Subject: Robot cell for polishing headstone edges

We rent stone-working machines to monument workshops and want to add a six-axis robot cell that polishes the edges of headstones. We would take 100 a year. Our customers work two shifts, hose things down and don't nurse rented equipment.

The cell must polish one long side edge, top to foot, in one clamping. The stones are up to 380 mm wide and 650 mm tall, and 50 to 140 mm thick. It should also be able to hold blocks 500 to 560 mm long and at least 400 mm tall. Sawn edges wander, so the pad has to follow at least 10 mm either way while it presses with up to 90 N. It must work through three grits and change its own worn pads, with at least 20 fresh pads on board. People load these standing, so nothing there may be higher than 1.1 m.

We will also fit other heads. The tool flange must be ISO 9409-1-63-4-M6 and carry 20 kg, with the wrist centre reaching at least 1.7 m from the swing axis. Without a stone, the cell may weigh 600 kg at most.

It bolts to our floor frames, which have four M16 studs on a 456 mm circle. The pads are our stock 100 mm hook-and-loop type, 4 mm thick, on M14 discs. Each site has air at 6 bar and water at 3 bar. Our own controller stands apart and supplies 220 V three-phase and 24 V. Granite slurry gets everywhere, so we need IP54. No joint may drop when the power fails, and after a week unplugged the arm must still know its position.

The builder is a machine maker with a small assembly crew. At this number it won't make hardened moulds or press dies.

## Design

**What the stone and the flange ask for**

1. **The arm carries the tool, and the stone stands still.** A 380 x 650 x 140 stone weighs about 100 kg (0.0346 m³ x 2,900 kg/m³). An arm that carried the stone to a fixed spindle would need five times the payload. The polishing head is estimated at up to 10 kg, so the 20 kg for other heads sizes the arm.

2. **Load case.** I take 20 kg with its centre 200 mm in front of the flange and the arm stretched level. Link masses are estimates: lower arm 66 kg, elbow 28, forearm 13, wrist 4.4.

**Reach, and where the motors sit**

3. **Links.** The shoulder stands 170 mm out from the swing axis. The lower arm is 880 long, and the forearm 870 with a 140 offset. Reach to the wrist centre is 170 + 880 + 881 = 1,931 mm.

4. **The elbow motor sits at the elbow.** A parallelogram would keep its 7.6 kg at the shoulder and save 7.6 x 9.81 x 0.88 = 66 N m, about 5% of the shoulder's rating. It would add a second link and its bearings in the slurry.

5. **Torque, axis by axis.**
   - Swing: the stretched arm and load have about 210 kg m². The rated 880 N m brings them to 187 deg/s in about 0.8 s, turret and motor inertia not counted.
   - Shoulder: (66 x 0.40 + 28 x 0.90 + 13 x 1.53 + 4.4 x 1.80 + 20 x 2.09) x 9.81 = 1,190 N m. The 3 kW motor gives 9.55 x 156 x 0.85 = 1,266 N m, and the reducer is rated at 1,600.
   - Elbow: (28 x 0.02 + 13 x 0.65 + 4.4 x 0.92 + 20 x 1.21) x 9.81 = 365 N m, against the reducer's 412.
   - Roll: with the wrist bent square, 20 x 9.81 x 0.33 = 65 N m, against 150.
   - Bend: the same 65 N m plus about 2 for the wrist, against 70.
   - Twist: a load 200 mm off the axis gives 39 N m, against 44.

6. **Two reducer families.** Axes 1 to 3 have cycloidal units with their own main bearings. The smallest has a 159 mm flange, but the wrist fork's cheeks are only 128 wide. Axes 5 and 6 therefore have strain-wave units with crossed-roller bearings, and axis 4 has a hollow one that lets the wrist's leads through.

7. **The bend motor lies inside the fork.** A 9 mm toothed belt takes its drive to the joint. Set in line with the joint, the 118 mm motor would stand about 90 mm outside the present cover.

**Iron to the elbow, aluminium beyond**

8. **Base, turret and lower arm are iron.** An aluminium lower arm of the same outline and stiffness needs walls 170/70 = 2.4 times as thick, and would weigh only about 8% less.

9. **Elbow housing, neck, fork and wrist are A356.** At the neck's thinnest section, about 78 outside and 64 inside, the 20 kg and the parts beyond make roughly 190 N m. On 25,500 mm³ that is about 7.5 MPa at rest. Iron at the same wall would be 2.6 times as heavy.

10. **Pilots centre, pins clock.** Round dowels beside a pilot would fight it for the centre. Except for the standard one at the tool flange, the dowels are therefore diamond-shaped and bear only around the circle. Each axis has a notch in both its links, and a 10 mm pin laid in the two sets its zero.

**A pad that floats**

11. **An air slide sets the force.** Arm stiffness and path errors would otherwise set it. A 16 mm cylinder gives 201 mm² x 0.6 MPa = 120 N, and is rated at 100. Its 24 mm stroke follows the edge by 12 mm either way. Two 16 mm shafts in ball bushes guide it inside a bellows.

12. **Water runs through the spindle.** It enters by a rotary union at the back and leaves through the pad. The union's thread is left-hand, so the turning that tightens the disc tightens the union too.

**Fresh pads, worn pads**

13. **Six magazines, two per grit, hold four pads each.** An 80 mm air lift raises each stack to the disc. Their fingers end at about 0.99 m.

14. **A fixed blade strips the worn pad.** It stands 6 mm above the hood, which leaves 2 mm over a 4 mm pad. The arm slides the disc along the blade, and the pad drops through a 124 x 108 chute. This needs no gripper.

**Holding a stone without hiding its edge**

15. **Two M16 screws press the slab on a rubber-faced fence.** The fence has three positions, for stones up to 55, 105 and 155 thick. The polished edge must stand past the fence's end, or the pad meets the fence. The end stop's lug is 386 mm from that end, so a 380 mm stone is set about 21 mm clear of the lug. Its edge then stands 380 + 21 - 386 = 15 mm past the fence, enough for one that is set 2 mm short and wanders in by 10. A loose gauge shows this place for any width: a 15 mm square bar, 650 long, which two M6 screws hold on the fence's end. Its outer face is the line that the pad follows at mid-stroke on a straight edge. The stone is shifted until its edge strays equally far to both sides of that face. Before the arm starts, the gauge is moved to the fence's other end, where it is kept.

16. **The fixture stands by weight.** Pushing 90 N at the top of a 650 mm stone tips with 90 x 0.88 = 79 N m. The posts and beam weigh about 85 kg (1.81 m x 47 kg/m), and their feet stand 188 mm out, so they alone resist with 85 x 9.81 x 0.188 = 157 N m.

17. **A separate M36 screw clamps blocks of 440 to 620 mm** against the far post. The fence, slab rest and grip pads come off first.

**Lines that survive the turning**

18. **The harness rises through the swing axis** in a fixed 49 mm bore. A slack turn of 730 mm in the base shares the 160 degrees each way, or 219 degrees per metre. The motor leads for bend and twist pass through the hollow roll axis. Beyond the turret the hoses hang outside in loops, where a fitter can change them.

19. **A lithium cell keeps the encoder counts.** It has its own lid on the base, so it can be changed with the controller on.

**Making it, 100 a year**

- Large bodies: sand cast from patterns, mostly with 1.5 degrees of draft and 3 mm of stock on machined faces. The reducer seats of axes 1 to 3 and the wrist housing's hub seats are ground.
- Roll, motor and tool flanges and the stub axle: turned, then drilled.
- Gears: hobbed, case-hardened and ground.
- Head adapter, slide housing and carriage plate: milled from bar and block.
- Cabinet and fixture frames: sawn tube, laser-cut plate and folded sheet, welded.
- Edge gauge: sawn from drawn square bar, then drilled.
- Elbow cover, entry hood, battery lid and roll sleeve: sintered PA12, which needs no mould.
- Bought: motors with brakes and absolute encoders, reducers, bearings, seals, cylinders, valves, spindle motor and connectors. Reducers are ordered with the pilots and bolt circles drawn here. The supplier must confirm these before castings are machined.

**Putting it together**

1. Fit seal and reducer 1 to the turret and the cable tube to the base, then join the two.
2. Add the entry hood, motor 1, reducer 2, motor 2 and the lower arm.
3. Build the elbow on the bench with both its drives, and hang it on the arm.
4. Build fork and wrist on the bench, then bolt the forearm to the roll flange.
5. Fit head, lines and grease, and zero each axis with the pin.
6. Level the cabinet and fixture, and load the stone.

For service, two hatches open the lower arm, two covers the fork and one cover the elbow's back. Axes 1 to 4 have grease plugs.

**Check against the brief**

- One long edge in one clamping: met for 50 mm stone whose edge stands past the fence's end. At its foot the pad, down at the bed, still spans 2 x √(50² - 30²) = 80 mm. A 380 mm stone then has no datum along the fence, and must be set by measure, as must any narrower one. The slide leaves only 12 - 10 = 2 mm for that, so the stone is set by the loose gauge. This lies on 95 mm of the fence's end, and 0.1 mm out of true there makes 0.1 x 650 / 95 = 0.7 mm at its top. The fence's M12 screws have 13.5 - 12 = 1.5 mm of play in its feet, and both together would make 2.2 mm. Whenever the fence has been moved, it is therefore pushed toward the polished edge as far as the screws allow, and then tightened. It is to be tried on narrow and wide stones. Paths for thicker edges are to be tested.
- Stone thickness 140: met, 155.
- Blocks 500 to 560 long, at least 400 tall: met, 440 to 620, with the clamp pad's top 347 above the bed.
- Follow 10 mm: the slide moves 12 each way. Whether the 2 mm over takes up both the setting of the stone and the arm's path errors is to be measured.
- Press 90 N: the cylinder is rated at 100 with the spindle level. What bellows, water hose and pressure drop take from that is to be tested. A tilted spindle adds or removes carriage weight, which the regulator must correct.
- Three grits, 20 pads: met, 24, or 20 without the farthest magazine. Stripping and pick-up are to be tested.
- Loading height 1.1 m: met, about 0.99.
- Reach 1.7 m: met, 1.93.
- Payload 20 kg: not yet shown. For a load on the flange's axis, centred up to 200 mm in front of it, the estimated masses leave only 6% in hand at the shoulder and about 4% at the bend axis, so they have to be worked out from the model, lines included. A load that is also 200 mm off the axis would need about 78 N m at the bend axis, more than its 70, so for such heads the bend axis needs a stronger drive. The buyer must say if there are any. Starts and stops draw on the peak ratings, and two shifts at full speed are to be tested. Reducer, belt and cable life in two shifts has to be worked out.
- Mass 600 kg: not yet shown. The estimate of 480 to 540 leaves out the locks below, and the model's masses have to be added up.
- Tool flange: met, four M6 on 63 mm. Floor studs: met, four 18 mm holes on 456 mm. Discs: met, M14. Air at 6 bar: met, the slide's cylinder takes 7. Water at 3 bar: the union takes 10, but the valve's rating must be named. 220 and 24 V: met at motors and valves; the buyer must confirm that the controller holds the six servo drives and the spindle's inverter.
- IP54: to be tested, above all at the sintered covers. The axis motors must be ordered to it. Hosing down: not shown. IP54 doesn't cover jets, so seals and bought parts have to be checked for IPX5.
- No joint drops: each of the six axis motors has a spring brake. Holding is to be tested at full load. The pad's air slide and the magazines' lifts have no brakes, and may sink by up to 24 and 80 mm. That misses the brief: before release the slide and each lift need a lock that a spring closes when the power fails, tested under load. Its room, and its mass on the head, have to be worked out. The model does not yet have these locks.
- Position after a week unplugged: to be tested.
- No hardened moulds or dies: met, as sand casting, sintering and folding need none.

Weak spots:
- The farthest magazine is 1,980 mm from the swing axis. The pad is estimated to reach 2,010 there, so the cabinet must be placed with care.
- Full speed asks up to about 4,000 rpm of motors whose rated power falls at 3,000. The motor supplier must confirm this.

design.py (build123d, millimetres) builds the pieces and their assembly, and ends with product, the parts list, where each made piece names the folder of its shop programs. Its other words: bodies: what moves as one, the first standing still; joins: how the copies of a body hold; joints: a tree, each at 0 in the pose drawn; after: joints that move first; holds_by: the pair that keeps a setting, or hand, or load; stops: copies that meet at the end of a range; couples: gears, screws, belts and cables; cables: drawn only; order: each copy with the way it comes from, and how far; show: about six seconds of the product at work; stands: false if it is held, hung or bolted down; mounted: what a wall, door or bench holds; comes_out: pulls right out; slings: cloth or cord fast to two bodies; yearly: how many are made in a year; spec: the ratings, loads, sizes and flows of such a product; drives: what moves each axis; tools: tool points with their payload; unit: two parts of one bought reducer or screw; tolerances: datums, sizes and fits that matter, by piece. Part 1 of 6:

FILE: design.py
"""Six-axis robot cell that polishes the edges of headstones: arm, polishing head, pad cabinet and slab fixture."""

import functools
import math
from bisect import bisect
from collections import namedtuple
from itertools import accumulate

from build123d import *


def polar(radius, angle):
    return radius * math.cos(math.radians(angle)), radius * math.sin(math.radians(angle))


def circle_of(count, pcd, start=0):
    return [polar(pcd / 2, start + 360 * k / count) for k in range(count)]


def grid_of(xs, ys):
    return [(x, y) for x in xs for y in ys]


# ---------------------------------------------------------------- links and pose
SHOULDER_OUT, SHOULDER_UP = 170, 660  # axis 2 from axis 1 and from the floor
ARM_LENGTH = 880  # axis 2 to axis 3
FOREARM_UP, FOREARM_LENGTH = 140, 870  # axis 3 to axis 4, and on to the wrist centre
WRIST_LENGTH = 130  # wrist centre to the tool flange
BASE_YAW = -135
SWING, LEAN, ELBOW_DOWN, ROLL, BEND, TWIST = 23.5, 18, 12.5, 75, 9, -94  # degrees from each axis' zero
ZERO_GAUGE, NOTCH_DEPTH, NOTCH_BITE = 10, 6, 2.5  # at an axis' zero a pin of this size lies along it in a notch of each of its two links
TRAVEL = {"swing": (-160, 160), "shoulder": (-90, 150), "elbow": (-100, 80), "roll": (-150, 150), "bend": (-110, 110), "twist": (-300, 300)}
DRAFT = 1.5  # of all castings
STOCK = 3  # on the machined faces of castings
EASY, SPIGOT_PLAY = 0.05, 0.1  # the H8 seats of bought pilots are over size, made spigots under size
TIGHT = 0.02  # the N6 seat of a C3 bearing is this much under size; a ring that floats has as much play on its g6 or G6 seat
EDGE_BREAK = 0.4  # of the cut edges that a hand meets

# ---------------------------------------------------------------- screws: thread, length, what they clamp, places
# The arm's socket screws are of class 12.9, those in the spray stainless; they and the spindle nose are set with thread locker
Bolts = namedtuple("Bolts", "m length grip spots kind pitch", defaults=["ISO4762", 0])
PITCH = {3: 0.5, 4: 0.7, 5: 0.8, 6: 1, 8: 1.25, 10: 1.5, 12: 1.75, 14: 2, 16: 2, 20: 2.5}
CLEARANCE = {3: 3.4, 4: 4.5, 5: 5.5, 6: 6.6, 8: 9, 10: 11, 12: 13.5, 16: 18}
CAP_HEAD = {3: (5.5, 2.5), 4: (7, 3), 5: (8.5, 4), 6: (10, 5), 8: (13, 6), 10: (16, 8), 12: (18, 10), 16: (24, 14)}  # diameter, key
BUTTON_HEAD = {4: (7.6, 2.2, 2.5), 5: (9.5, 2.75, 3)}  # diameter, height, key
CENTRE = [(0, 0)]
Pins = namedtuple("Pins", "d spots through", defaults=[0])  # dowels go one diameter into each side, and through what lies between
DIAMOND_LAND, DIAMOND_WAIST, DIAMOND_PLAY = 0.2, 0.75, 0.02  # a dowel's free end: its two lands and its width, in diameters, and its f7 under size
DOWEL_PRESS = {3: 0.018, 4: 0.023, 5: 0.023, 8: 0.023}  # over size of a dowel's shank, by its diameter
DOWEL_POSITION, ARM_DOWEL_POSITION = 0.05, 0.08  # of a dowel's hole, from the pilot beside it; the long lower arm has a wider zone


def stud(m, length, spots=CENTRE):
    """The threaded stem of a bought part, as a screw that clamps nothing."""
    return Bolts(m, length, 0, spots)


# ---------------------------------------------------------------- servo motors, z = 0 at the flange, the shaft toward +z
Servo = namedtuple("Servo", "name square pilot spigot bolts shaft reach key end stator brake encoder sockets grams")
POWER_PLUG, SMALL_PLUG, SLIM_PLUG, SIGNAL_PLUG = 28, 17, 15, 12  # their threads
FLANGE_130, FLANGE_80, FLANGE_60 = Bolts(8, 30, 14, circle_of(4, 145, 45)), Bolts(5, 16, 9, circle_of(4, 90, 45)), Bolts(4, 12, 7, circle_of(4, 70, 45))
SERVO_3000 = Servo("AC servo motor 130 flange 220 V 3 kW 9.55 Nm with shaft oil seal, thermal protector, 24 V brake and 17-bit absolute encoder", 130, 110, 5, FLANGE_130, 22, 55, 6, 6,
                   130, 170, 200, (POWER_PLUG, SMALL_PLUG), 11000)
SERVO_1500 = Servo("AC servo motor 130 flange 220 V 1.5 kW 4.8 Nm with shaft oil seal, thermal protector, 24 V brake and 17-bit absolute encoder", 130, 110, 5, FLANGE_130, 22, 55, 6, 6,
                   98, 138, 168, (POWER_PLUG, SMALL_PLUG), 7600)
SERVO_750 = Servo("AC servo motor 80 flange 220 V 750 W 2.4 Nm with shaft oil seal, thermal protector, 24 V brake and 17-bit absolute encoder", 80, 70, 3, FLANGE_80, 19, 35, 6, 5, 79,
                  110, 135, (SLIM_PLUG,), 3000)
SERVO_400 = Servo("AC servo motor 60 flange 220 V 400 W 1.27 Nm with shaft oil seal, thermal protector, 24 V brake and 17-bit absolute encoder", 60, 50, 3, FLANGE_60, 14, 30, 5, 5, 47,
                  92, 118, (SLIM_PLUG,), 1600)
SOCKET_DEPTH, WRIST_PLUG, WRIST_CABLE = 6, (19, 42), 8  # a plug passes the roll sleeve beside the other lead

# ---------------------------------------------------------------- reducers, z = 0 at the output face, the input toward +z
# Outer sizes, ratios and ratings are those of the sizes named; the units are ordered with pilots and bolt circles as drawn here, and the teeth are left off
# nose, core, cavity: (diameter, z) of the output; collar, flange, pilot: (diameter, z) where each step of the case begins, and its end
Reducer = namedtuple("Reducer", "name nose core hole cavity collar flange pilot end case out ratio grams case_pins out_pins")
RV_1 = Reducer("hollow cycloidal reducer RV-100C, 36.75:1, 980 Nm, with main bearings, seal, grease port and centre gear shaft", (176, 12), (176, 72), 60, (72, 40), (204, 13),
               (250, 33), (208, 57), 73,
               Bolts(10, 45, 24, circle_of(12, 228, 15)), Bolts(12, 40, 21, circle_of(9, 140, 10)), 36.75, 19500, Pins(8, [(114, 0)]), Pins(8, [(50, 0)]))
RV_2 = Reducer("cycloidal reducer RV-160N, 156:1, 1600 Nm, with main bearings, seal and input gear", (176, 7), (176, 92), 30, (38, 60), (202, 8), (238, 17), (202, 39),
               70,
               Bolts(10, 45, 22, circle_of(16, 222, 11.25)), Bolts(12, 45, 24, circle_of(12, 140)), 156, 22100, Pins(8, [(111, 0)]), Pins(8, [(50, 0)]))
RV_3 = Reducer("cycloidal reducer RV-42N, 126:1, 412 Nm, with main bearings, seal and input gear", (118, 6), (118, 66), 24, (32, 44), (134, 7), (159, 27), (136, 41), 58,
               Bolts(6, 30, 14, circle_of(16, 148, 11.25)), Bolts(10, 35, 19, circle_of(9, 84)), 126, 6300, Pins(5, [(0, -75)]), Pins(8, [(-42, 0)]))
WAVE_4 = Reducer("hollow strain wave reducer size 32, 80:1, with crossed roller bearing and seals", (118, 13), (88, 56), 36, (80, 22), (138, 14), (138, 14), (110, 25),
                 65,
                 Bolts(5, 22, 11, circle_of(12, 128, 15)), Bolts(6, 20, 10, circle_of(8, 106, 22.5)), 80, 3200, Pins(5, [(64, 0)]), Pins(5, [(53, 0)]))
WAVE_5 = Reducer("strain wave reducer size 25, 80:1, with crossed roller bearing, output seal and input shaft on two bearings", (65, 3), (65, 30), 0, (56, 15), (86, 3),
                 (107, 36), (67, 46), 52,
                 Bolts(5, 22, 10, circle_of(8, 96, 22.5)), Bolts(6, 20, 9, circle_of(8, 36)), 80, 1500, Pins(5, [(-48, 0)]), Pins(5, circle_of(2, 56)))
WAVE_6 = Reducer("strain wave reducer size 20, 80:1, with crossed roller bearing", (44, 3), (54, 36), 12, (48, 15), (72, 4), (96, 12), (70, 20), 38,
                 Bolts(5, 65, 54, circle_of(8, 82, 22.5)), Bolts(5, 16, 8, circle_of(8, 30, 22.5)), 80, 980, Pins(4, [(-41, 0)], 8), Pins(3, [(18, 0)]))

# ---------------------------------------------------------------- base
FOOT_R, FOOT_FLATS, FOOT_T = 262, 476, 32
BASE_TOP, BASE_SEAT, BASE_UNDER = 228, 223, 202
BASE_SIDE = [(187, 20), (184, 72, 55), (154, 108, 70), (148, BASE_TOP + STOCK)]  # radius, height, blend
BASE_WALL = 11
ANCHORS = Bolts(16, 80, 29, circle_of(4, 456, 45))  # the site's floor anchors
BASE_DOWELS = grid_of((-112, 112), (-196, 196))
BOX_BACK, BOX_WIDTH, BOX_TOP = 244, 176, 184  # the connector box
WINDOW_W, WINDOW_H, WINDOW_Z = 128, 112, 98
PLATE_T, GASKET_T, GASKET_SET = 4, 1, 0.85
FOAM_T, FOAM_SET = 3, 2  # under a sintered cover the gasket is closed-cell sponge, and a boss at each screw sets its squeeze
PLATE_BOLTS = Bolts(5, 14, PLATE_T + GASKET_SET, grid_of((-73, 73), (-50, 0, 50)))
Socket = namedtuple("Socket", "length window at")  # on the plate, y points down
SOCKETS = {"Power": Socket(113, 82, (0, -33)), "Signal": Socket(93, 60, (0, 33))}  # bulkhead housings 16B and 10B of EN 175301-801
SOCKET_W, SOCKET_LEVERS, SOCKET_WINDOW, SOCKET_BACK = 43, 57, 35, 22
SOCKET_BOLTS = {name: Bolts(4, 10, 4, grid_of((5 - s.length / 2, s.length / 2 - 5), (-16, 16))) for name, s in SOCKETS.items()}
AIR_STUD, WATER_STUD, BOX_SIDE = stud(14, SOCKET_BACK)._replace(pitch=1), stud(16, SOCKET_BACK)._replace(pitch=1.5), 84
AIR_AT, WATER_AT = (-205, 100), (-205, 62)  # in the box's side; the water hose passes unbroken
EARTH_BOLT, EARTH_LUG_T = Bolts(6, 12, 2, [(-58, 10)]), 1
BATTERY_AT, BATTERY_SEAT, BATTERY_LID, LID_WALL = (-202, 0), BOX_TOP + 3, (72, 98, 33), 3  # the board has a room of its own on the box
BATTERY_BOLTS = Bolts(4, 12, 4 + GASKET_SET, grid_of((-26, 26), (-55, 55)))
BOARD_W, BOARD_H, BOARD_T, BOARD_X, STANDOFF, LEAD_HOLE = 86, 46, 1.6, -8, 10, (10, 25)  # keeps the encoders' counts
CELL_Y, CELL_PEG, CELL_PEGS = 11, 2.64, [(-23.25, 6), (23.25, -6)]  # Keystone 2460 holder for an AA cell
BOARD_BOLTS, STANDOFF_STEM = Bolts(3, 6, BOARD_T, grid_of((-39, 39), (-19, 19))), 6
STOP_1_R = 182
STOP_PIN_D, STOP_SOCKET, STOP_HEAD, BUFFER_D, BUFFER_H = 30, 40, 3, 50, 40  # the stops of axes 1 to 3: a pin in a socket, with a buffer round it
STOP_BOLT = Bolts(10, 90, 72, CENTRE)
DRAIN_PORT, DRAIN_1_Y, DRAIN_1_Z = (0, -70), -146, 212  # the used grease leaves under the reducer
ZERO_1 = 225  # where the notches of axis 1 lie
TUBE_D, TUBE_BORE, TUBE_TOP, TUBE_FLANGE = 55, 49, 404, 96  # cable tube of axis 1
TUBE_LEAD = (2, 3.5)  # depth and length of the lead-in to ISO 6194-1 that takes the seal's lip onto the tube
HARNESS = {"air": (8, 0.5, -16), "encoder 1": (7, -7.5, -14.5), "power": (17, 8.5, -6), "power 1": (13, -11, -4.5),
           "signal": (11, 12, 8), "water": (10, -13, 7), "power 2": (13, 0, 6.5), "encoder 2": (7, -6, 15)}  # diameter and place in the tube
HARNESS_D = 40  # of the bundle
HARNESS_AT, HARNESS_DROP = polar(70, 150), 40  # its clamp hangs from the base's ceiling
TUBE_PLATE_T, TUBE_SEAT_STOCK = 6, 0.5  # the flange's seat is ground square to the tube after welding
TUBE_BOLTS = Bolts(5, 16, TUBE_PLATE_T - TUBE_SEAT_STOCK, circle_of(4, 80, 45))
TUBE_LENGTH = TUBE_TOP - BASE_UNDER + TUBE_BOLTS.grip

# ---------------------------------------------------------------- turret
SKIRT_R, SKIRT_Z, SKIRT_BORE = 149, 232, 272
DECK = 410
DRUM = [(285, -146, 146, -146, 146, 2, 0), (315, -161, 150, -150, 150, 2.3, 0), (345, -186, 150, -154, 154, 3, 0), (380, -189, 149, -155, 155, 3.2, 0),
        (408, -187, 147, -153, 153, 3.2, 0)]
GEAR_ROOM = [(318, -142, 134, -134, 134, 2.2, 0), (348, -170, 137, -141, 141, 3, 0), (372, -174, 136, -142, 142, 3.2, 0),
             (392, -173, 135, -141, 141, 3.2, 0)]
CHEEK_R, CHEEK_HALF, CHEEK_FACE, MOTOR_2_FACE, MOTOR_2_BOSS = 131, 60, 62, 108, 97
Gear = namedtuple("Gear", "module teeth width")
WHEEL_1, PINION_1, WHEEL_1_Z = Gear(2, 84, 20), Gear(2, 28, 24), 355
MOTOR_1_X = -WHEEL_1.module * (WHEEL_1.teeth + PINION_1.teeth) / 2
WHEEL_BOLTS = Bolts(5, 22, 14, circle_of(6, 86))
BACKLASH = 0.1
BEARING_1, BEARING_1_Z = (70, 90, 10), 380  # 6814, pressed on the centre gear's shaft; its outer ring slides into the turret
SEAL_1, SEAL_1_Z = (TUBE_D, 72, 8), 392  # its sprung lip faces down, toward the grease
STOP_2_R, STOP_2_FACE, STOP_BOSS = 150, 100, 58
ZERO_2_R, ZERO_3_R = 120, 80  # the notches' bottoms lie outside the reducers' flanges
STOP_2_SPOTS = [polar(STOP_2_R, 90 - angle) for angle in (TRAVEL["shoulder"][0] - 18, TRAVEL["shoulder"][1] + 18)]
EYE_Y, EYE_Z = -34, 800
TURRET_CLAMP, SPACER_H = (10, -130), 45
# a hood shuts the cable tube and lets the lines fan out to a split entry plate of size 16B, on a slope toward the conduit
ENTRY_SIZE, ENTRY_BOLTS, ENTRY_SPOUT = (70, 100), Bolts(5, 16, 8, [(-10, -42), (-10, 42)]), (46, 41, 14)
ENTRY_AT, ENTRY_SLOPE, ENTRY_PLATE, ENTRY_WINDOW, ENTRY_WALL = (-6, -22, 54), 40, (120, 58, 17), (86, 42), 3
ENTRY_PLATE_BOLTS, INSERT_LENGTH, GROMMET = Bolts(5, 25, ENTRY_PLATE[2], grid_of((-51.5, 51.5), (-16, 16))), 8, 21
GROMMETS = dict(zip(HARNESS, grid_of([k * GROMMET for k in (-1.5, -0.5, 0.5, 1.5)], (-GROMMET / 2, GROMMET / 2))))
FILL_1, PLUGS_2 = (20, 105), [(0, 108), (0, -108)]
PLUG_SEAT, PLUG_SEAT_STOCK = 18, 7  # the spot face under a grease plug's bonded seal
PLUGS_2_Y = CHEEK_HALF - 2
ORING_CORD, ORING_CORNER = 2, 2.8  # the rings lie in a corner of the pilot bores, squeezed by 18%
THIN_CORD, THIN_CORNER = 1, 1.4  # likewise in the wrist
FACE_RING_1, FACE_RING_2, FACE_RING_4, DRAIN_RING, FACE_SQUEEZE = (66, 2), (40, 2), (70, 1.5), (10, 2), 0.22  # bore and cord of the rings that lie in a recess

# ---------------------------------------------------------------- lower arm: x, y0, y1, z0, z1, fullness
ARM = [(-110, -192, -150, -14, 14, 4), (-102, -203, -147, -42, 42, 5), (-78, -224, -146, -78, 78, 6), (-42, -243, -146, -102, 102, 7), (0, -256, -146, -110, 110, 7),
       (42, -266, -147, -103, 103, 7), (85, -272, -150, -91, 91, 7), (150, -279, -155, -84, 84, 7), (330, -287, -163, -77, 77, 7), (500, -282, -165, -71, 71, 7),
       (640, -269, -166, -67, 67, 7), (770, -253, -159, -67, 67, 7), (830, -243, -151, -73, 73, 6), (880, -231, -147, -78, 78, 6), (916, -219, -146, -69, 69, 5),
       (943, -206, -147, -46, 46, 4), (957, -195, -151, -13, 13, 3)]
ARM_ROOM = [(104, -265, -161, -80, 80, 6), *[(x, y0 + 7, y1 - 7, z0 + 7, z1 - 7, 6.5) for x, y0, y1, z0, z1, _ in ARM[7:11]], (806, -239, -165, -61, 61, 6)]
HUB_2_R, HUB_2_FACE, HUB_2_SEAT, HUB_2_WELL = 106, 97, 101, 96
HUB_3_R, HUB_3_FACE, HUB_3_SEAT, HUB_3_WELL = 72, 130, 133, 58
LUG_R, LUG_HALF = 186, 13
HATCH_SEATS, HATCH_L, HATCH_W, HATCH_T = ((290, -166), (630, -170)), 150, 88, 3  # flush over the core's windows
HATCH_BOLTS = Bolts(5, 10, HATCH_T, grid_of((-52, 52), (-28, 28)), "ISO7380")
STOP_3_R, STOP_3_FACE = 115, 152
ARM_CLAMPS, ARM_CLAMP_Y, ARM_BOSS = ((260, 86), (700, 73)), -228, (640, 289)  # along the arm, height of the seat

# ---------------------------------------------------------------- elbow: x along the forearm, z toward axis 4
ELBOW_FACE, BARREL_R, MOTOR_3_FACE = 92, 85, 72
ELBOW_BACK, ELBOW_WEB, ELBOW_SEAT, ELBOW_FRONT = 20, 66, 165, 185
ELBOW = [(ELBOW_BACK - 2 * STOCK, 74, 206, -68, 119, (5, 4), 0), (70, 70, 210, -73, 118, (4.5, 3.5), 0), (115, 63, 217, -78, 109, (3.2, 2.6), 0),
         (160, 61, 219, -79, 82, 2.1, 0),
         (ELBOW_FRONT + STOCK, 65, 215, -75, 75, 2, 0)]  # x, z0, z1, y0, y1, fullness
ELBOW_ROOM = [(80, 82, 198, -63, 105, (4, 3), 0), (112, 76, 204, -67, 98, (3, 2.5), 0), (138, 76, 204, -67, 82, (2.4, 2.2), 0)]
ELBOW_COVER = [(-80, 98, 188, -52, 110, 4.5), (-50, 92, 198, -61, 113, 4.5), (-15, 88, 203, -65, 116, 4.5), (ELBOW_BACK - FOAM_SET, 86, 204, -66, 117, 4.5)]
COVER_WALL, COVER_LAND = 3, 6
ELBOW_SCREWS = {(110, 0): 0, (80, 49): 90, (14, 47): 90, (-56, 28): 180, (-56, -38): 180, (32, -55): -90, (80, -51): -90}  # all round the rim, and the way out of it
ELBOW_BOLTS = Bolts(4, 20, 10, list(ELBOW_SCREWS))
WHEEL_4, PINION_4, WHEEL_4_X = Gear(1.5, 45, 18), Gear(1.5, 35, 16), 88
MOTOR_4_Y = WHEEL_4.module * (WHEEL_4.teeth + PINION_4.teeth) / 2
SEAL_4, SEAL_4_X, HOLLOW_SHAFT = (42, 55, 7), 71, 45  # the M45 x 1.5 nut passes over the seal's land
OUTPUT_4 = ELBOW_SEAT + WAVE_4.pilot[1]
VALVE_SEAT, VALVE_AT, VALVE_SIZE = 214, (44, 8), (44, 108, 40)
VALVE_BOLTS = Bolts(5, 40, 32, [(0, -44), (0, 44)])
ELBOW_CLAMP = (156, -22, 223)
GLAND_AT, GLAND_WALL, GLAND_M = (-18, -9, 204), 14, 40
BRACKET_Z, BRACKET_T = -92, 6
BRACKET_BOLTS = Bolts(6, 16, BRACKET_T, [(-14, 20), (14, 20)])
REGULATOR_Y, REGULATOR_SIZE = 215, (64, 70, 104)
REGULATOR_BOLTS = Bolts(5, 12, BRACKET_T, [(0, -22), (0, 22)])
STOP_3_ANGLES = (TRAVEL["elbow"][0] - 14, TRAVEL["elbow"][1] + 14)  # of the faces that meet the buffer
STOP_3_LUG, STOP_3_REACH = ((84, 54), (134, 30)), 148  # radius and thickness at root and tip
FILL_3, FILL_3_Y, VENT_3 = (96, 44), 48, (-82, 15)
PLUGS_4, FILL_4_Y, VENT_4_Y = (92, FOREARM_UP), 111.5, -73  # the gears of axis 4 take their grease beside the pinion, and the used grease leaves opposite

# ---------------------------------------------------------------- forearm: x from the wrist centre
ROLL_FLANGE_T, ROLL_SPIGOT = 20, 90
ROLL_FLANGE_X = OUTPUT_4 - 3 - FOREARM_LENGTH
NECK_START, NECK_END, NECK_BORE = ROLL_FLANGE_X + ROLL_FLANGE_T, -325, 58
NECK_BELL, NECK_FLANGE, NECK_COLLAR, NECK_PILOT, NECK_SPIGOT = 150, 110, 82, 70, 3
NECK_SIDE = [(60, 18), (56, 65, 200), (43, 165, 400), (39, 250, 600), (39.5, 312, 30)]  # radius, distance from the bell, blend
BELL_BOLTS, BELL_PINS = Bolts(6, 25, 14, circle_of(10, 134, 18)), Pins(5, [(67, 0)])
NECK_BOLTS, NECK_PINS = Bolts(6, 25, 12, circle_of(10, 96, 18)), Pins(5, [(48, 0)])  # driven from outside, along the waist
FORK_R, FORK_BACK, FORK_CORNER, FORK_FLOOR, FORK_GAP, RIM = 64, -250, 52, 57, 50, 9
STUB_SEAT, STUB_RIM, DRIVE_RIM = 60, 80, 97  # the cheek on +y carries the stub axle; that on -y is deeper, for reducer and belt
FORK = [(NECK_END - STOCK, -55, 55, -55, 55, 2), (-298, -57, 57, -55, 55, 2.2), (-255, -68, 68, -55, 55, 3), (-205, -72, 72, -57, 57, 4), (-150, -72, 72, -57, 57, 4.5),
        (-88, -72, 72, -56, 56, 4.5)]
FORK_ROOM = [(-302, -45, 45, -45, 45, 2), (-255, -47, 47, -46, 46, 2.8), (-205, -49, 49, -50, 50, 4), (-150, -49, 49, -50, 50, 4),
             (-97, -49, 49, -48, 48, 4)]
FORK_CLAMP = (-205, -60)  # carries the head's hoses
COVER_H, COVER_LIP = 25, 5
RIM_LINE = FORK_R - RIM / 2
COVER_BOLTS = Bolts(4, 14, COVER_LIP + GASKET_SET,
                    [*[polar(RIM_LINE, a) for a in (-32, 32)], *grid_of((-18, -104, -190), (-RIM_LINE, RIM_LINE)), (FORK_BACK + RIM / 2, 0)], "ISO7380")
BELT_SPAN, PULLEY_TEETH, BELT_PITCH, BELT_W, PULLEY_Y, PULLEY_W = 155, 28, 5, 9, 99, 15  # HTD 450-5M-9
MOTOR_5_PLATE, MOTOR_5_SEAT = (84, 104, 6), 78
SLOT_BOLTS = Bolts(5, 16, MOTOR_5_PLATE[2], grid_of((-28, 28), (-45, 45)))
BEARING_5, BEARING_5_Y, BEARING_5_FLOAT = (40, 52, 7), 36, 1  # 6808; the reducer alone locates the wrist, and this inner ring slides on its seat
STUB_SEAL = (42, BEARING_5[1], 4)
PRESSURE_RING_T = 2  # hard, under the heads of the output's screws
STUB_BORE, STUB_RECESS = 30, (64, 11)  # the plug of axis 6 stands free in the recess
CLIP_AT, CLIP_BOLT, CLIP_ARM = (-100, 30), Bolts(4, 8, 1.5, CENTRE), 12  # holds that plug's lead at the start of its loop
STUB_BOLTS = WAVE_5.case._replace(length=16, grip=6)

# ---------------------------------------------------------------- wrist
WRIST_FRONT, WRIST_HALF, WRIST_SEAT, WRIST_HUB, WRIST_D, WRIST_REGISTER, REGISTER_H, WRIST_CAVITY = 60, 48, 46, 76, 96, 90, 4, 65
WRIST = [(-70, -39, 39, -39, 39, 4), (-30, -40, 40, -41, 41, 4), (15, -42, 42, -44, 44, 3.2), (48, -47, 47, -47.5, 47.5, 2.1),
         (WRIST_FRONT + REGISTER_H + STOCK, -48, 48, -48, 48, 2)]
RIM_RELIEF = 0.2  # the motor flange seats on the register's floor alone, and clears the rim
SEAT_6, WRIST_PINS = 91, Pins(4, [(41, 0)])
OUTPUT_6 = SEAT_6 + WAVE_6.pilot[1]
RING_TOP, SEAL_6 = 119, (50, 62, 7)  # the seal's sprung lip faces in, toward the grease
FACE_RING_6 = (54, THIN_CORD)  # shuts the grease room under the flange of motor 6
REDUCER_5_SEAT = WRIST_SEAT + WAVE_5.flange[1]
# the case screws of axis 6 lie inside a ring at each joint and have bonded seals; the output screws lie dry under a cap and between two rings
WRIST_RING, OUTPUT_RING, BONDED_SEAL, EYE_CAP = (WRIST_REGISTER, THIN_CORD), (14, 1.5), (5.7, 9, 1), 7
TOOL_FLANGE_D, TOOL_PILOT, TOOL_PCD, DOWEL = 80, 40, 63, 6  # ISO 9409-1-63-4-M6
TOOL_BOLTS = Bolts(6, 16, 7.5, circle_of(4, TOOL_PCD, 45))

# ---------------------------------------------------------------- polishing head: x along the spindle, z out of the tool flange
ADAPTER_T, ADAPTER_END, ADAPTER_EYE, ADAPTER_SPIGOT = 14, 168, 24, 5
ADAPTER_RELIEF = (88, 64, 10)  # shut in under the slide's housing, which stiffens the plate there
HOUSING_X, HOUSING_HALF, HOUSING_TOP, HOUSING_DEPTH, RIM_LENGTH, RIM_PROUD = (46, 168), 38, 96, 96, 10, 3
HOUSING_BOLTS = Bolts(6, 18, 7.5, grid_of((54, 160), (-24, 24)))
GUIDE_D, GUIDE_BUSH, GUIDE_LENGTH, GUIDE_SPOTS = 16, (28, 70), 116, [(-17, 46), (17, 78)]  # LM16LUU
CYLINDER_SPOTS, CYLINDER_D, CYLINDER_LENGTH, STROKE = [(14, 46)], 22, 86, 24
AIR_PORTS = [(x, 46) for x in (92, 138)]
GUIDE_CHROME = 0.02  # a side, ground off the shafts before they are plated
GUIDE_LEAD = (0.4, 1.5)  # depth and length of the lead-in that takes a shaft past its bush's seals and balls
GUIDE_VENT_D, GUIDE_VENT_X = 5, 76  # the blind room behind each shaft breathes into the space under the cover
SLIDE_COVER, SLIDE_COVER_X, SLIDE_COVER_T = (108, 74), 102, 3
SLIDE_COVER_BOLTS = Bolts(4, 10, SLIDE_COVER_T + GASKET_SET, grid_of((-48, 0, 48), (-32, 32)), "ISO7380")
BELLOWS, BELLOWS_Z, BELLOWS_WALL, FOLDS, FOLD_DEPTH = (80, 84), 56.5, 1.5, 3, 8
CUFF_T, CUFF_FRAME_T = 1, 3  # at each end a metal frame inside the bellows clamps its rubber cuff
NOSE_CUFF_BOLTS = Bolts(4, 10, CUFF_T + CUFF_FRAME_T, [(-1, 29), (26, 62), (-4, 85), (-26, 62)], "ISO7380")
VENT_AT, BREATHER_X = (-15, 78), 72  # the bellows breathes through the pocket under the cover
HOSE_CLAMP_X, HOSE_BOLTS = 22, Bolts(5, 40, 30, [(-18, 0), (18, 0)])  # takes the pull of the lines off plug and fittings
HEAD_LINES = {"water": (10, -7, 21), "spindle": (10, 7, 21), "air 1": (6, -6, 8), "air 2": (6, 6, 8)}  # diameter and place in that clamp
UNION_BOLTS, UNION_LENGTH, UNION_INLET, SHAFT_TAIL = Bolts(4, 16, 8, circle_of(4, 60, 45)), 46, (39, 34), 8
CARRIAGE_X, CARRIAGE_T, CARRIAGE_Y = 198, 16, (-130, 42)
CARRIAGE_CUFF_BOLTS = Bolts(4, 20, CARRIAGE_T + CUFF_T, grid_of((-31, 31), (BELLOWS_Z - 33, BELLOWS_Z + 33)))
GUIDE_BOLTS, ROD_BOLTS = Bolts(6, 25, 12, GUIDE_SPOTS), Bolts(4, 25, CARRIAGE_T, CYLINDER_SPOTS)
SPINDLE_AT, SPINDLE_MOTOR = (-85, 55), 108
SPINDLE_BOLTS = FLANGE_80._replace(length=22)
NOSE_X, NOSE_D, DISC_X, DISC_D, PAD_D, PAD_X = 222, 24, 268, 98, 100, 299

# ---------------------------------------------------------------- pad cabinet: the origin under its front left foot
CABINET_AT, CABINET_YAW = (-1417, -1582), -14.5
LEG, LEG_WALL, LEG_PITCH, LEG_Z, CABINET_H, SHEET_T, TOP_T = 30, 2, (368, 490), 85, 813, 1.5, 5
SIDE_BOX_W = 226
# the front panel is a door: it turns on two shoulder screws behind its skin, and a push-to-open magnet latch holds it
DOOR_GAP, DOOR_HEEL, DOOR_OPEN, DOOR_BLOCK, HINGE_BOSS, DOOR_LATCH_X = 3, 30, 138, 10, (16, 12), 330
HINGE_BOLT, HINGE_SHOULDER, HINGE_BUSH = stud(6, 11), (8, 16), (10, 15, 1)  # the bush: seat, flange and the flange's thickness
HINGE_PLAY = 1.5  # over the upper bush, for the scatter of the welded frame and door
SIDE_BOX_BOLTS = Bolts(5, 8, SHEET_T, grid_of((57, 183), (320, 585)), "ISO7380")
HOOD_AT, HOOD_W, HOOD_D, HOOD_H, HOOD_T, HOOD_WALL = (168, 424), 356, 150, 156, 2, 4
HOOD_BOLTS = Bolts(4, 6, HOOD_T, grid_of((13 - HOOD_W / 2, HOOD_W / 2 - 13), (-52, 52)), "ISO7380")
PAD_T = 4
# the arm slides the disc along the blade, which parts the worn pad from it; the pad then hangs wholly over the chute, and drops into the hood, which is open at the back
BLADE_L, BLADE_W, BLADE_T, BLADE_BEVEL, BLADE_RAIL, BLADE_Z = 150, 136, 1.5, 20, 12, PAD_T + 2
CHUTE = (PAD_D + 24, PAD_D + 8, 6, ((BLADE_L - PAD_D) / 2, 0))
BLADE_RAILS = [(0, side * (BLADE_W - BLADE_RAIL) / 2) for side in (-1, 1)]
BLADE_BOLTS = Bolts(4, 8, BLADE_T, [(x, y) for _, y in BLADE_RAILS for x in (-55, 55)], "ISO7380")
MAGAZINES = grid_of((185, 486), (72, 180, 288))
FINGER_ANGLES, FINGER_W, FINGER_T, FINGER_H, FINGER_FOOT, FINGER_TIP, FINGER_FLARE = (30, 150, 210, 330), 16, 4, 152, 42, 22, 18
FINGER_R, FINGER_HOLES = PAD_D / 2 + 1, (21, 34)  # the face that guides the pads, and the screws from that face
SEAT_H, SEAT_BOSS, STACK_PAD_T = 30, 17, 2 * PAD_T
FINGER_BOLTS = Bolts(5, 10, FINGER_T, [(x + u, y + v) for x, y in MAGAZINES for u, v in (polar(FINGER_R + r, a) for a in FINGER_ANGLES for r in FINGER_HOLES)], "ISO7380")
LIFT, LIFT_NOSE, LIFT_ROD = 80, (16, 22, 6), Bolts(6, 10, 0, CENTRE)  # a cylinder to ISO 6432 raises each stack to the disc
ISLAND_AT, ISLAND_SIZE, ISLAND_BOLTS = (120, 470), (130, 70, 45), Bolts(4, 12, 7.5, [(-59, 0), (59, 0)])  # their valves

# ---------------------------------------------------------------- slab fixture: the origin under the face of the far post, the screw along y
FIXTURE_AT, FIXTURE_YAW = (-84, -1253), -4
POST_W, POST_D, POST_WALL, POST_CORNER, FRAME_Z, SPAN = 260, 140, 8, 16, 48, 650
NEAR_TOP, FAR_TOP, LID_T, CAP_T, BED_T = 672, 580, 12, 15, 25
CAP_BOLTS = Bolts(8, 16, 6, grid_of((-105, 105), (-45, 45)))
BED_Z = FRAME_Z + POST_D
BED_BOLTS = Bolts(8, 25, 16, grid_of((-100, 100), (-580, -385, -355, -325, -127)))
BED_HOLES = grid_of((-45, 45), range(-580, -379, 40))
# the slab stands so far from the post, and its edge so far past the fence's end, that the pad runs down to its foot
SLAB_T, SLAB_GAP, LID_LIP, FENCE_T, FENCE_H, FENCE_X, FACING_T = 50, 35, 3, 20, 115, (-104, 274), 3
FENCE_FOOT, FENCE_FEET, WELD_BEVEL = (80, 55, 20), (-62, 88), 8  # butt-welded on behind the fence and dressed flush, under the slab
FENCE_BOLTS = Bolts(12, 30, 7, [(-26, 8), (26, 8)])  # in each foot, 55 behind the fence's toe
FENCE_STEPS = (0, 50, 100)  # for slabs of up to 55, 105 and 155
REST_AT, REST_BOLTS = (13, -60), Bolts(8, 25, 11, [(-13, 0), (13, 0)])  # between the feet, it bears the back of a thick slab
# a loose gauge on the fence's end shows where the slab's edge belongs; while the arm works, it is kept on the other end
GAUGE_H, GAUGE_T, GAUGE_BOLTS = 650, 15, Bolts(6, 25, 15, [(45, 0), (95, 0)], "ISO4017")  # the screws' heights are from the bed
# from behind the far post two screws press the slab on the fence, each with a swivel pad; they reach 90 past the post, for any step of the fence
GRIP_SCREWS, GRIP_PAD, GRIP_SOCKET = Bolts(16, 240, 0, [(-75, 0), (75, 0)]), (50, 22), 12
GRIP_Z, THRUST_BAR = BED_Z + BED_T + 68, (220, 50, 20)
SLAB_EDGE = [(-107, FENCE_FOOT[2]), (-132, 470), (-119.5, 735), (-30, 724), (30, 729), (110, 760), (190, 772), (283, 750), (301, 400), (282, FENCE_FOOT[2])]
END_STOP_X, END_STOP_T, END_STOP_LUG, END_STOP_LEAN = (140, 302), 25, 10, 6  # on the fence's back, it bears the slab's overhang and is its datum along x
TOE_LUG, TOE_Z = (40, 40, 12), 85
TOE_BOLTS = Bolts(10, 40, 22, [(-90, 0), (90, 0)], "ISO4017")
FOOT_LUG, FOOT_OUT, FOOT_D, LUG_Z, LUG_Y = 20, 58, 160, 62, (45, -750)
SCREW_Z, SCREW_D, SCREW_PITCH, SCREW_LENGTH, SCREW_THREAD, SCREW_HEX = 500, 36, 4, 390, 344, 27
# with a diameter of thread in its nut, the clamp grips plinths, and stones set edgewise, of 440 to 620 against the far post
CLAMP_BACK, CLAMP_TRAVEL = 110, 230  # backed off, and from the near post until it is out of its nut
NUT_FLANGE, NUT_BODY = 140, 60
NUT_BOLTS = Bolts(8, 25, 16, circle_of(6, 110, 30), "ISO4017")
CLAMP_PAD_D, CLAMP_PAD_T, CLAMP_PLATE = 120, 30, (100, 6)  # a steel plate in the pad's back takes the screw's shoulder


# ================================================================ modelling features
Feature = namedtuple("Feature", "kind plane size")
FEATURES = []  # the features of the piece being built, in order, for its machining


def up(z, x=0, y=0):
    return Plane((x, y, z), (1, 0, 0), (0, 0, 1))


def down(z, x=0, y=0):
    return Plane((x, y, z), (1, 0, 0), (0, 0, -1))


def right(y, x=0, z=0):
    return Plane((x, y, z), (1, 0, 0), (0, 1, 0))


def left(y, x=0, z=0):
    return Plane((x, y, z), (1, 0, 0), (0, -1, 0))


def front(x, y=0, z=0):
    return Plane((x, y, z), (0, 1, 0), (1, 0, 0))


def back(x, y=0, z=0):
    return Plane((x, y, z), (0, 1, 0), (-1, 0, 0))


def outline(*corners):
    """A polygon of (x, y), or (x, y, radius) where the corner is round."""
    with BuildSketch() as sketch:
        area = sum(a[0] * b[1] - b[0] * a[1] for a, b in zip(corners, corners[1:] + corners[:1]))
        Polygon(*[c[:2] for c in (corners if area > 0 else corners[::-1])], align=None)
        for x, y, radius in (c for c in corners if len(c) == 3):
            fillet(sketch.vertices().sort_by_distance((x, y, 0))[0], radius)
    return sketch.sketch


def rectangle(width, height, radius=0, at=(0, 0)):
    with BuildSketch() as sketch:
        with Locations(at):
            RectangleRounded(width, height, radius) if radius else Rectangle(width, height)
    return sketch.sketch


def circles(d, spots=CENTRE):
    with BuildSketch() as sketch:
        with Locations(*spots):
            Circle(d / 2)
    return sketch.sketch


def hexagon(flats):
    with BuildSketch() as sketch:
        RegularPolygon(flats / 2, 6, major_radius=False)
    return sketch.sketch


def prism(plane, sketch, height, mode=Mode.ADD):
    extrude(plane * sketch, height, dir=plane.z_dir, mode=mode)


def spin(profile, plane=Plane.XY, mode=Mode.ADD):
    """Revolves (radius, z) corners about the plane's normal."""
    revolve(Plane(plane.origin, plane.x_dir, -plane.y_dir) * outline(*profile), Axis(plane.origin, plane.z_dir), mode=mode)


def drafted(plane, sketch, above, below, edge=0, draft=DRAFT):
    """A cast boss that narrows from the parting plane to both sides, with round edges."""
    with BuildPart() as boss:
        for height, way in ((above, 1), (below, -1)):
            if height:
                extrude(plane * sketch, way * height, taper=draft)
        if edge:
            ends = boss.faces().filter_by(Plane(plane.origin, z_dir=plane.z_dir))
            fillet([e for f in ends if abs(plane.to_local_coords(f.center()).Z) > 1 for e in f.edges()], edge)
    return boss.part


def steps(*lengths):
    """The corners of (diameter, from, to) lengths, one after the other. A fourth and fifth size chamfer the length's start and end; inside they are negative."""
    corners = []
    for d, z0, z1, *leads in lengths:
        first, last = (*leads, 0, 0)[:2]
        corners += [(d / 2 - first, z0), (d / 2, z0 + abs(first)), (d / 2, z1 - abs(last)), (d / 2 - last, z1)]
    return [c for c, before in zip(corners, [None] + corners) if c != before]


def turned(profile):
    FEATURES.append(Feature("turned", Plane.XY, dict(profile=profile)))
    spin(profile)


def blank(plane, sketch, thickness):
    """A flat piece of this outline, standing on the plane."""
    FEATURES.append(Feature("blank", plane, dict(sketch=sketch, thickness=thickness)))
    prism(plane, sketch, thickness)


def face_off(plane, sketch, stock=STOCK + 2):
    """A face that stands free: all above it goes."""
    FEATURES.append(Feature("face", plane, dict(sketch=sketch, stock=stock)))
    prism(plane, sketch, stock, Mode.SUBTRACT)


def pocket(plane, sketch, height):
    """A pocket with its floor on the plane."""
    FEATURES.append(Feature("pocket", plane, dict(sketch=sketch, stock=height)))
    prism(plane, sketch, height, Mode.SUBTRACT)


def shoulder(plane, sketch, height):
    """A face that is open at both ends, beside a higher wall."""
    FEATURES.append(Feature("shoulder", plane, dict(sketch=sketch)))
    prism(plane, sketch, height, Mode.SUBTRACT)


def bore(plane, d, depth, lead=0.0, spots=CENTRE):
    """A round recess. A seat has a lead-in chamfer."""
    FEATURES.append(Feature("bore", plane, dict(d=d, depth=depth, lead=lead, spots=spots)))
    mouth = [(d / 2, -lead), (d / 2 + lead, 0)] if lead else [(d / 2, 0)]
    for x, y in spots:
        spin([(0, 0), (0, -depth), (d / 2, -depth), *mouth], plane.shift_origin(plane.from_local_coords((x, y, 0))), Mode.SUBTRACT)


def break_edges(piece, *planes, holes=False):
    """Chamfers the outline of the piece's faces on these planes, and if asked the rims of their holes."""
    edges = set()
    for plane in planes:
        for face in piece.faces().filter_by(GeomType.PLANE):
            if face.normal_at().dot(plane.z_dir) > 0.9999 and abs(plane.to_local_coords(face.center()).Z) < 1e-3:
                wires = [face.outer_wire(), *(face.inner_wires() if holes else ())]
                FEATURES.append(Feature("edges", plane, dict(wires=wires)))
                edges.update(edge for wire in wires for edge in wire.edges())
    chamfer([edge for edge in piece.edges() if edge in edges], EDGE_BREAK)


def ring_depth(ring):
    return round((1 - FACE_SQUEEZE) * ring[1], 2)


def ring_recess(plane, ring):
    bore(plane, ring[0] + 2 * ring[1] + 1.2, ring_depth(ring))


def ring_groove(plane, ring):
    """A groove in a face, half as wide again as the ring's cord."""
    d, width, depth = sum(ring), 1.5 * ring[1], ring_depth(ring)
    FEATURES.append(Feature("groove", plane, dict(d=d, width=width, depth=depth)))
    prism(plane, circles(d + width) - circles(d - width), -depth, Mode.SUBTRACT)


def back_face(plane, d, outer, width=4):
    """The screws' seat behind a flange: the ring from d to outer goes, from the plane down."""
    FEATURES.append(Feature("back face", plane, dict(d=d, outer=outer, width=width)))
    prism(plane.offset(-width), circles(outer + 2) - circles(d), width, Mode.SUBTRACT)


def drill(plane, spots, d, depth, kind="drill"):
    FEATURES.append(Feature(kind, plane, dict(d=d, depth=depth, spots=spots)))
    prism(plane.offset(-depth), circles(d, spots), depth, Mode.SUBTRACT)


def ream(plane, spots, d, depth):
    """Blind reamed holes, which end in the drill's point."""
    FEATURES.append(Feature("ream", plane, dict(d=d, depth=depth, spots=spots, blind=True)))
    for x, y in spots:
        spin([(0, -depth - 0.3 * d), *steps((d, -depth, 0)), (0, 0)], plane.shift_origin(plane.from_local_coords((x, y, 0))), Mode.SUBTRACT)


def dowel_holes(plane, pins):
    ream(plane, pins.spots, pins.d, pins.d + 1)


def zero_notch(plane, radius, angle, depth=NOTCH_DEPTH):
    """A round-bottomed notch in a rim, from this radius outward."""
    with BuildSketch(mode=Mode.PRIVATE) as notch:
        with Locations(Rot(0, 0, angle) * Pos(radius + 12, 0)):
            SlotOverall(24, ZERO_GAUGE)
    pocket(plane.offset(-depth), notch.sketch, depth)


def clear(plane, bolts, sunk=0):
    """Clearance holes from the face under the heads, or from a face that the heads are sunk in."""
    if sunk:
        drill(plane, bolts.spots, CAP_HEAD[bolts.m][0] + 1, sunk, "counterbore")
    drill(plane.offset(-sunk), bolts.spots, CLEARANCE[bolts.m], bolts.grip)


def thread_depth(bolts):
    return bolts.length - bolts.grip + 2 * (bolts.pitch or PITCH[bolts.m])


def tap(plane, bolts, through=0):
    """Tapped holes for these screws: through a wall, or blind and drilled two pitches deeper."""
    m, pitch, depth = bolts.m, bolts.pitch or PITCH[bolts.m], through or thread_depth(bolts)
    FEATURES.append(Feature("tap", plane, dict(d=m, pitch=pitch, depth=depth, spots=bolts.spots, through=bool(through))))
    prism(plane.offset(-depth), circles(m, bolts.spots), depth, Mode.SUBTRACT)
    if not through:
        prism(plane.offset(-depth - 2 * pitch), circles(round(m - pitch, 1), bolts.spots), 2 * pitch, Mode.SUBTRACT)


def keyway(d, width):
    """DIN 6885 keyway of a hub, toward +x."""
    return d / 2 + {5: 2.3, 6: 2.8, 8: 2.3}[width]


def key_slot(plane, d, width, length):
    FEATURES.append(Feature("keyway", plane, dict(w=width, to=keyway(d, width), length=length)))
    prism(plane, rectangle(keyway(d, width), width, at=(keyway(d, width) / 2, 0)), length, Mode.SUBTRACT)


def key(plane, d, width, length):
    """The key in a bought shaft."""
    prism(plane, rectangle(keyway(d, width) - 0.3, width - 0.02, at=(keyway(d, width) / 2 - 0.15, 0)), length)


def teeth(gear, z):
    """Cuts involute teeth of 20 degrees into a turned blank."""
    FEATURES.append(Feature("teeth", up(z), dict(gear=gear)))
    pitch = gear.module * gear.teeth / 2
    base, root, tip = pitch * math.cos(math.radians(20)), pitch - 1.25 * gear.module, pitch + gear.module + 0.2
    involute = lambda r: math.degrees(math.tan(a := math.acos(min(base / r, 1))) - a)
    half = lambda r: 90 / gear.teeth + math.degrees(BACKLASH / 2 / pitch) + involute(r) - involute(pitch)
    low = max(base, root + 0.4 * gear.module)
    with BuildSketch() as gaps:
        with BuildSketch(mode=Mode.PRIVATE) as gap:
            with BuildLine():
                heel = half(low) - math.degrees(0.2 * gear.module / root)
                for side in (1, -1):
                    ThreePointArc(*[polar(r, side * half(r)) for r in (low, (low + pitch) / 2 + 0.3 * gear.module, tip)])
                    Line(polar(low, side * half(low)), polar(root, side * heel))
                Line(polar(root, heel), polar(root, -heel))
                Line(polar(tip, half(tip)), polar(tip, -half(tip)))
            make_face()
        with PolarLocations(0, gear.teeth, 180 / gear.teeth):
            add(gap.sketch)
    prism(up(z - 0.1), gaps.sketch, gear.width + 0.2, Mode.SUBTRACT)


def folded(flat, thickness, bends, radius):
    """A sheet that is folded up by 90 degrees at each x of the flat; the leg that holds x = 0 stays flat."""
    FEATURES.append(Feature("blank", Plane.XY, dict(sketch=flat, thickness=thickness, bends=bends, radius=radius)))
    half, far = allowance(thickness, radius) / 2, 5000
    strip = lambda a, b: flat & rectangle(abs(b - a), far, at=((a + b) / 2, 0))
    low, high = max([x + half for x in bends if x < 0], default=-far), min([x - half for x in bends if x > 0], default=far)
    prism(Plane.XY, strip(low, high), thickness)
    for x in bends:
        way = math.copysign(1, x)
        start, span = x - way * half, strip(x - half, x + half).bounding_box()
        hinge = Axis((start, 0, thickness + radius), (0, -way, 0))
        revolve(front(start) * rectangle(span.size.Y, thickness, at=(span.center().Y, thickness / 2)), hinge, 90)
        leg = Plane((start + way * (thickness + radius), 0, thickness + radius - way * (x + way * half)), (0, 0, way), (-way, 0, 0))
        prism(leg, strip(x + way * half, way * far), thickness)


def flared(tip, thickness, angle, knee, x, z):
    """Adds a tip to a folded leg, bent on by this angle. The leg's outer face ends at (x, z), and its flat at knee."""
    width, arc, (u, v) = tip.bounding_box().size.Y, allowance(thickness, thickness) * angle / 90, polar(2 * thickness, angle)
    FEATURES.append(Feature("flare", Plane.XY, dict(sketch=rectangle(arc, width, at=(knee + arc / 2, 0)) + Pos(knee + arc, 0) * tip, at=knee + arc / 2, angle=angle)))
    revolve(up(z, x - thickness / 2) * rectangle(thickness, width), Axis((x - 2 * thickness, 0, z), (0, -1, 0)), angle)
    prism(Plane((x - 2 * thickness + u, 0, z + v), (-v, 0, u), (-u, 0, -v)), tip, thickness)


def allowance(thickness, radius):
    return math.pi / 2 * (radius + 0.38 * thickness)


def bend_line(outside, thickness, radius):
    """Where the flat is bent for a leg whose outer face stands at this x."""
    return outside - thickness - radius + allowance(thickness, radius) / 2


def flat_end(outside, leg, thickness, radius):
    """Where the flat ends for a leg of this outer height."""
    return outside + leg - 2 * (thickness + radius) + allowance(thickness, radius)


def tube(width, height, wall, corner, length):
    """A sawn hollow section along z."""
    FEATURES.append(Feature("tube", Plane.XY, dict(w=width, h=height, wall=wall, r=corner, length=length)))
    prism(Plane.XY, rectangle(width, height, corner) - rectangle(width - 2 * wall, height - 2 * wall, corner - wall), length)

# ---------------------------------------------------------------- sculpted bodies
def section(x, y0, y1, z0, z1, n, mid, slope):
    """The outline across X at x. n: 2 an ellipse, 6 nearly square. Both halves lean in from mid by the draft."""
    y, half, edges = (y0 + y1) / 2, (y1 - y0) / 2, []
    for high, power in zip((z1 - mid, z0 - mid), n):
        lean = min(slope * abs(high), 0.6 * half)
        turns = [k * math.pi / 400 for k in range(401)]
        rise = [abs(math.sin(t)) ** (2 / power) if 0 < k < 400 else 0 for k, t in enumerate(turns)]
        fine = [Vector(x, y + (half - lean * r) * math.copysign(abs(math.cos(t)) ** (2 / power), math.cos(t)), mid + high * r) for t, r in zip(turns, rise)]
        run = [0, *accumulate((b - a).length for a, b in zip(fine, fine[1:]))]
        spots = [(bisect(run, s := run[-1] * k / 16) - 1, s) for k in range(1, 16)]
        points = [fine[0], *(fine[i] + (fine[i + 1] - fine[i]) * ((s - run[i]) / (run[i + 1] - run[i])) for i, s in spots), fine[-1]]
        ways = [Vector(0, -lean, way * high).normalized() * (run[-1] / 16) for way in (1, -1)]
        edges.append(Edge.make_spline(points, ways, parameters=list(range(17)), scale=False))
    return Wire(edges)


def rounded(row, depth, how):
    """Rows that close an end over this depth: a "barrel" about y, or "flat" with a round edge."""
    x, y0, y1, z0, z1, n, mid = row
    out = []
    for f in (0.12, 0.2, 0.3, 0.4, 0.5, 0.6, 0.7, 0.8, 0.87, 0.93, 0.97, 0.99, 1):
        fz, edge = (f, 0) if how == "barrel" else (1, abs(depth) * (1 - f))
        out.append((x + depth * (1 - math.sqrt(1 - f * f)), y0 + edge, y1 - edge, mid + (z0 - mid) * fz + edge, mid + (z1 - mid) * fz - edge, n, mid))
    return out


def even(rows):
    """Rows at even steps, on curves that pass through the given ones and never overshoot them."""
    flat = [(*r[:5], *(r[5] if isinstance(r[5], tuple) else (r[5], r[5])), r[6]) for r in rows]
    steps = [math.hypot(b[0] - a[0], max(abs(v - u) for u, v in zip(a[1:5], b[1:5]))) for a, b in zip(flat, flat[1:])]
    rates = [[(v - u) / h for u, v in zip(a, b)] for a, b, h in zip(flat, flat[1:], steps)]
    slopes = [rates[0], *([2 * p * q / (p + q) if p * q > 0 else 0 for p, q in zip(a, b)] for a, b in zip(rates, rates[1:])), rates[-1]]
    out, count = [], min(max(round(sum(steps) / 15), 16), 50)
    for i in range(count):
        s, k = i * sum(steps) / (count - 1), 0
        while k < len(steps) - 1 and s > steps[k]:
            s, k = s - steps[k], k + 1
        t, h = s / steps[k], steps[k]
        r = [(1 + 2 * t) * (1 - t) ** 2 * a + t * (1 - t) ** 2 * h * p + t * t * (3 - 2 * t) * b + t * t * (t - 1) * h * q
             for a, b, p, q in zip(flat[k], flat[k + 1], slopes[k], slopes[k + 1])]
        out.append((*r[:5], (r[5], r[6]), r[7]))
    return out


def body(rows, start=None, end=None, at=Plane.XY, draft=DRAFT):
    """A smooth solid along X through rows (x, y0, y1, z0, z1, n, mid). start, end: (depth, how) closes that end."""
    rows = [(*r[:6], r[6] if len(r) > 6 else (r[3] + r[4]) / 2) for r in rows]
    if start:
        rows = rounded(rows[0], *start) + rows[1:]
    if end:
        rows = rows[:-1] + rounded(rows[-1], -end[0], end[1])[::-1]
    rows = even(rows)
    near = [(rows[max(k - 1, 0)], rows[min(k + 1, len(rows) - 1)]) for k in range(len(rows))]
    steep = [min(math.hypot(1, max(abs(b[1] - a[1]), abs(b[2] - a[2])) / (b[0] - a[0])), 4) for a, b in near]
    return Solid.make_loft([at * section(*r, math.tan(math.radians(draft)) * s) for r, s in zip(rows, steep)])


UPRIGHT = Plane((0, 0, 0), (0, 0, 1), (0, 1, 0))  # rows along z, parted at y = 0
ON_EDGE = Plane((0, 0, 0), (1, 0, 0), (0, 1, 0))  # rows along x, parted at y = 0


def on_edge(rows):
    return [(x, -z1, -z0, *rest) for x, z0, z1, *rest in rows]


# ================================================================ castings: each has an outer body with its stock, and cores with their prints
CLAMP_STUD, EYE_STUD, PLUG_STUD = stud(8, 10), stud(12, 20.5), stud(10, 8)._replace(pitch=1)


def foot_outline():
    return circles(2 * FOOT_R) & rectangle(FOOT_FLATS, FOOT_FLATS)


def stop_sockets(plane, spots=CENTRE):
    bore(plane, STOP_PIN_D, STOP_SOCKET, 1, spots)
    tap(plane.offset(-STOP_SOCKET), STOP_BOLT._replace(spots=spots))


def plug_seats(plane, wall, spots=CENTRE):
    for spot in spots:
        pocket(plane, circles(PLUG_SEAT, [spot]), PLUG_SEAT_STOCK)
    tap(plane, PLUG_STUD._replace(spots=spots), through=wall)


def battery_outline(more=0):
    return rectangle(BATTERY_LID[0] + more, BATTERY_LID[1] + 24 + more, 6)


@functools.cache
def base_casting():
    floor = up(-STOCK)
    with BuildPart() as outer:
        add(drafted(floor, foot_outline(), FOOT_T + STOCK, 0, 7))
        spin([(0, BASE_SIDE[0][1]), *BASE_SIDE, (0, BASE_TOP + STOCK)])
        fillet(outer.edges().filter_by(GeomType.CIRCLE).filter_by(lambda e: abs(e.arc_center.Z - FOOT_T) < 0.1 and 180 < e.radius < 190), 14)
        add(drafted(floor, rectangle(140, BOX_WIDTH, 12, (-BOX_BACK + 70 - 5.5, 0)), BOX_TOP + STOCK, 0, 8, 1.1))
        add(drafted(up(BOX_TOP - 4, *BATTERY_AT), battery_outline(2), BATTERY_SEAT + STOCK - BOX_TOP + 4, 0))
        add(drafted(floor, rectangle(100, 72, 32, (STOP_1_R - 14, 0)), BASE_TOP + 2 * STOCK, 0))  # carries the stop of axis 1
    with BuildPart() as core:
        side = [(r - BASE_WALL, z - 4, *blend) for r, z, *blend in BASE_SIDE[1:-1]]
        spin([(0, -40), (202, -40), (203, -STOCK), (202, 15, 4), (177, 16, 4), *side, (138, BASE_UNDER - STOCK, 20), (24, BASE_UNDER - STOCK), (23, BASE_TOP + 30),
              (0, BASE_TOP + 30)])
        prism(back(-100, z=WINDOW_Z), rectangle(WINDOW_W, WINDOW_H, 12), BOX_BACK - 60)
        add(drafted(floor, rectangle(130, BOX_WIDTH - 2 * BASE_WALL, 8, (-BOX_BACK + 80, 0)), BOX_TOP + STOCK - BASE_WALL, 20, 5))
        add(drafted(floor, rectangle(90, 50, 22, (STOP_1_R - 26, 0)), BASE_TOP - STOP_SOCKET - 30, 0, 5))
    return outer.part, [core.part]
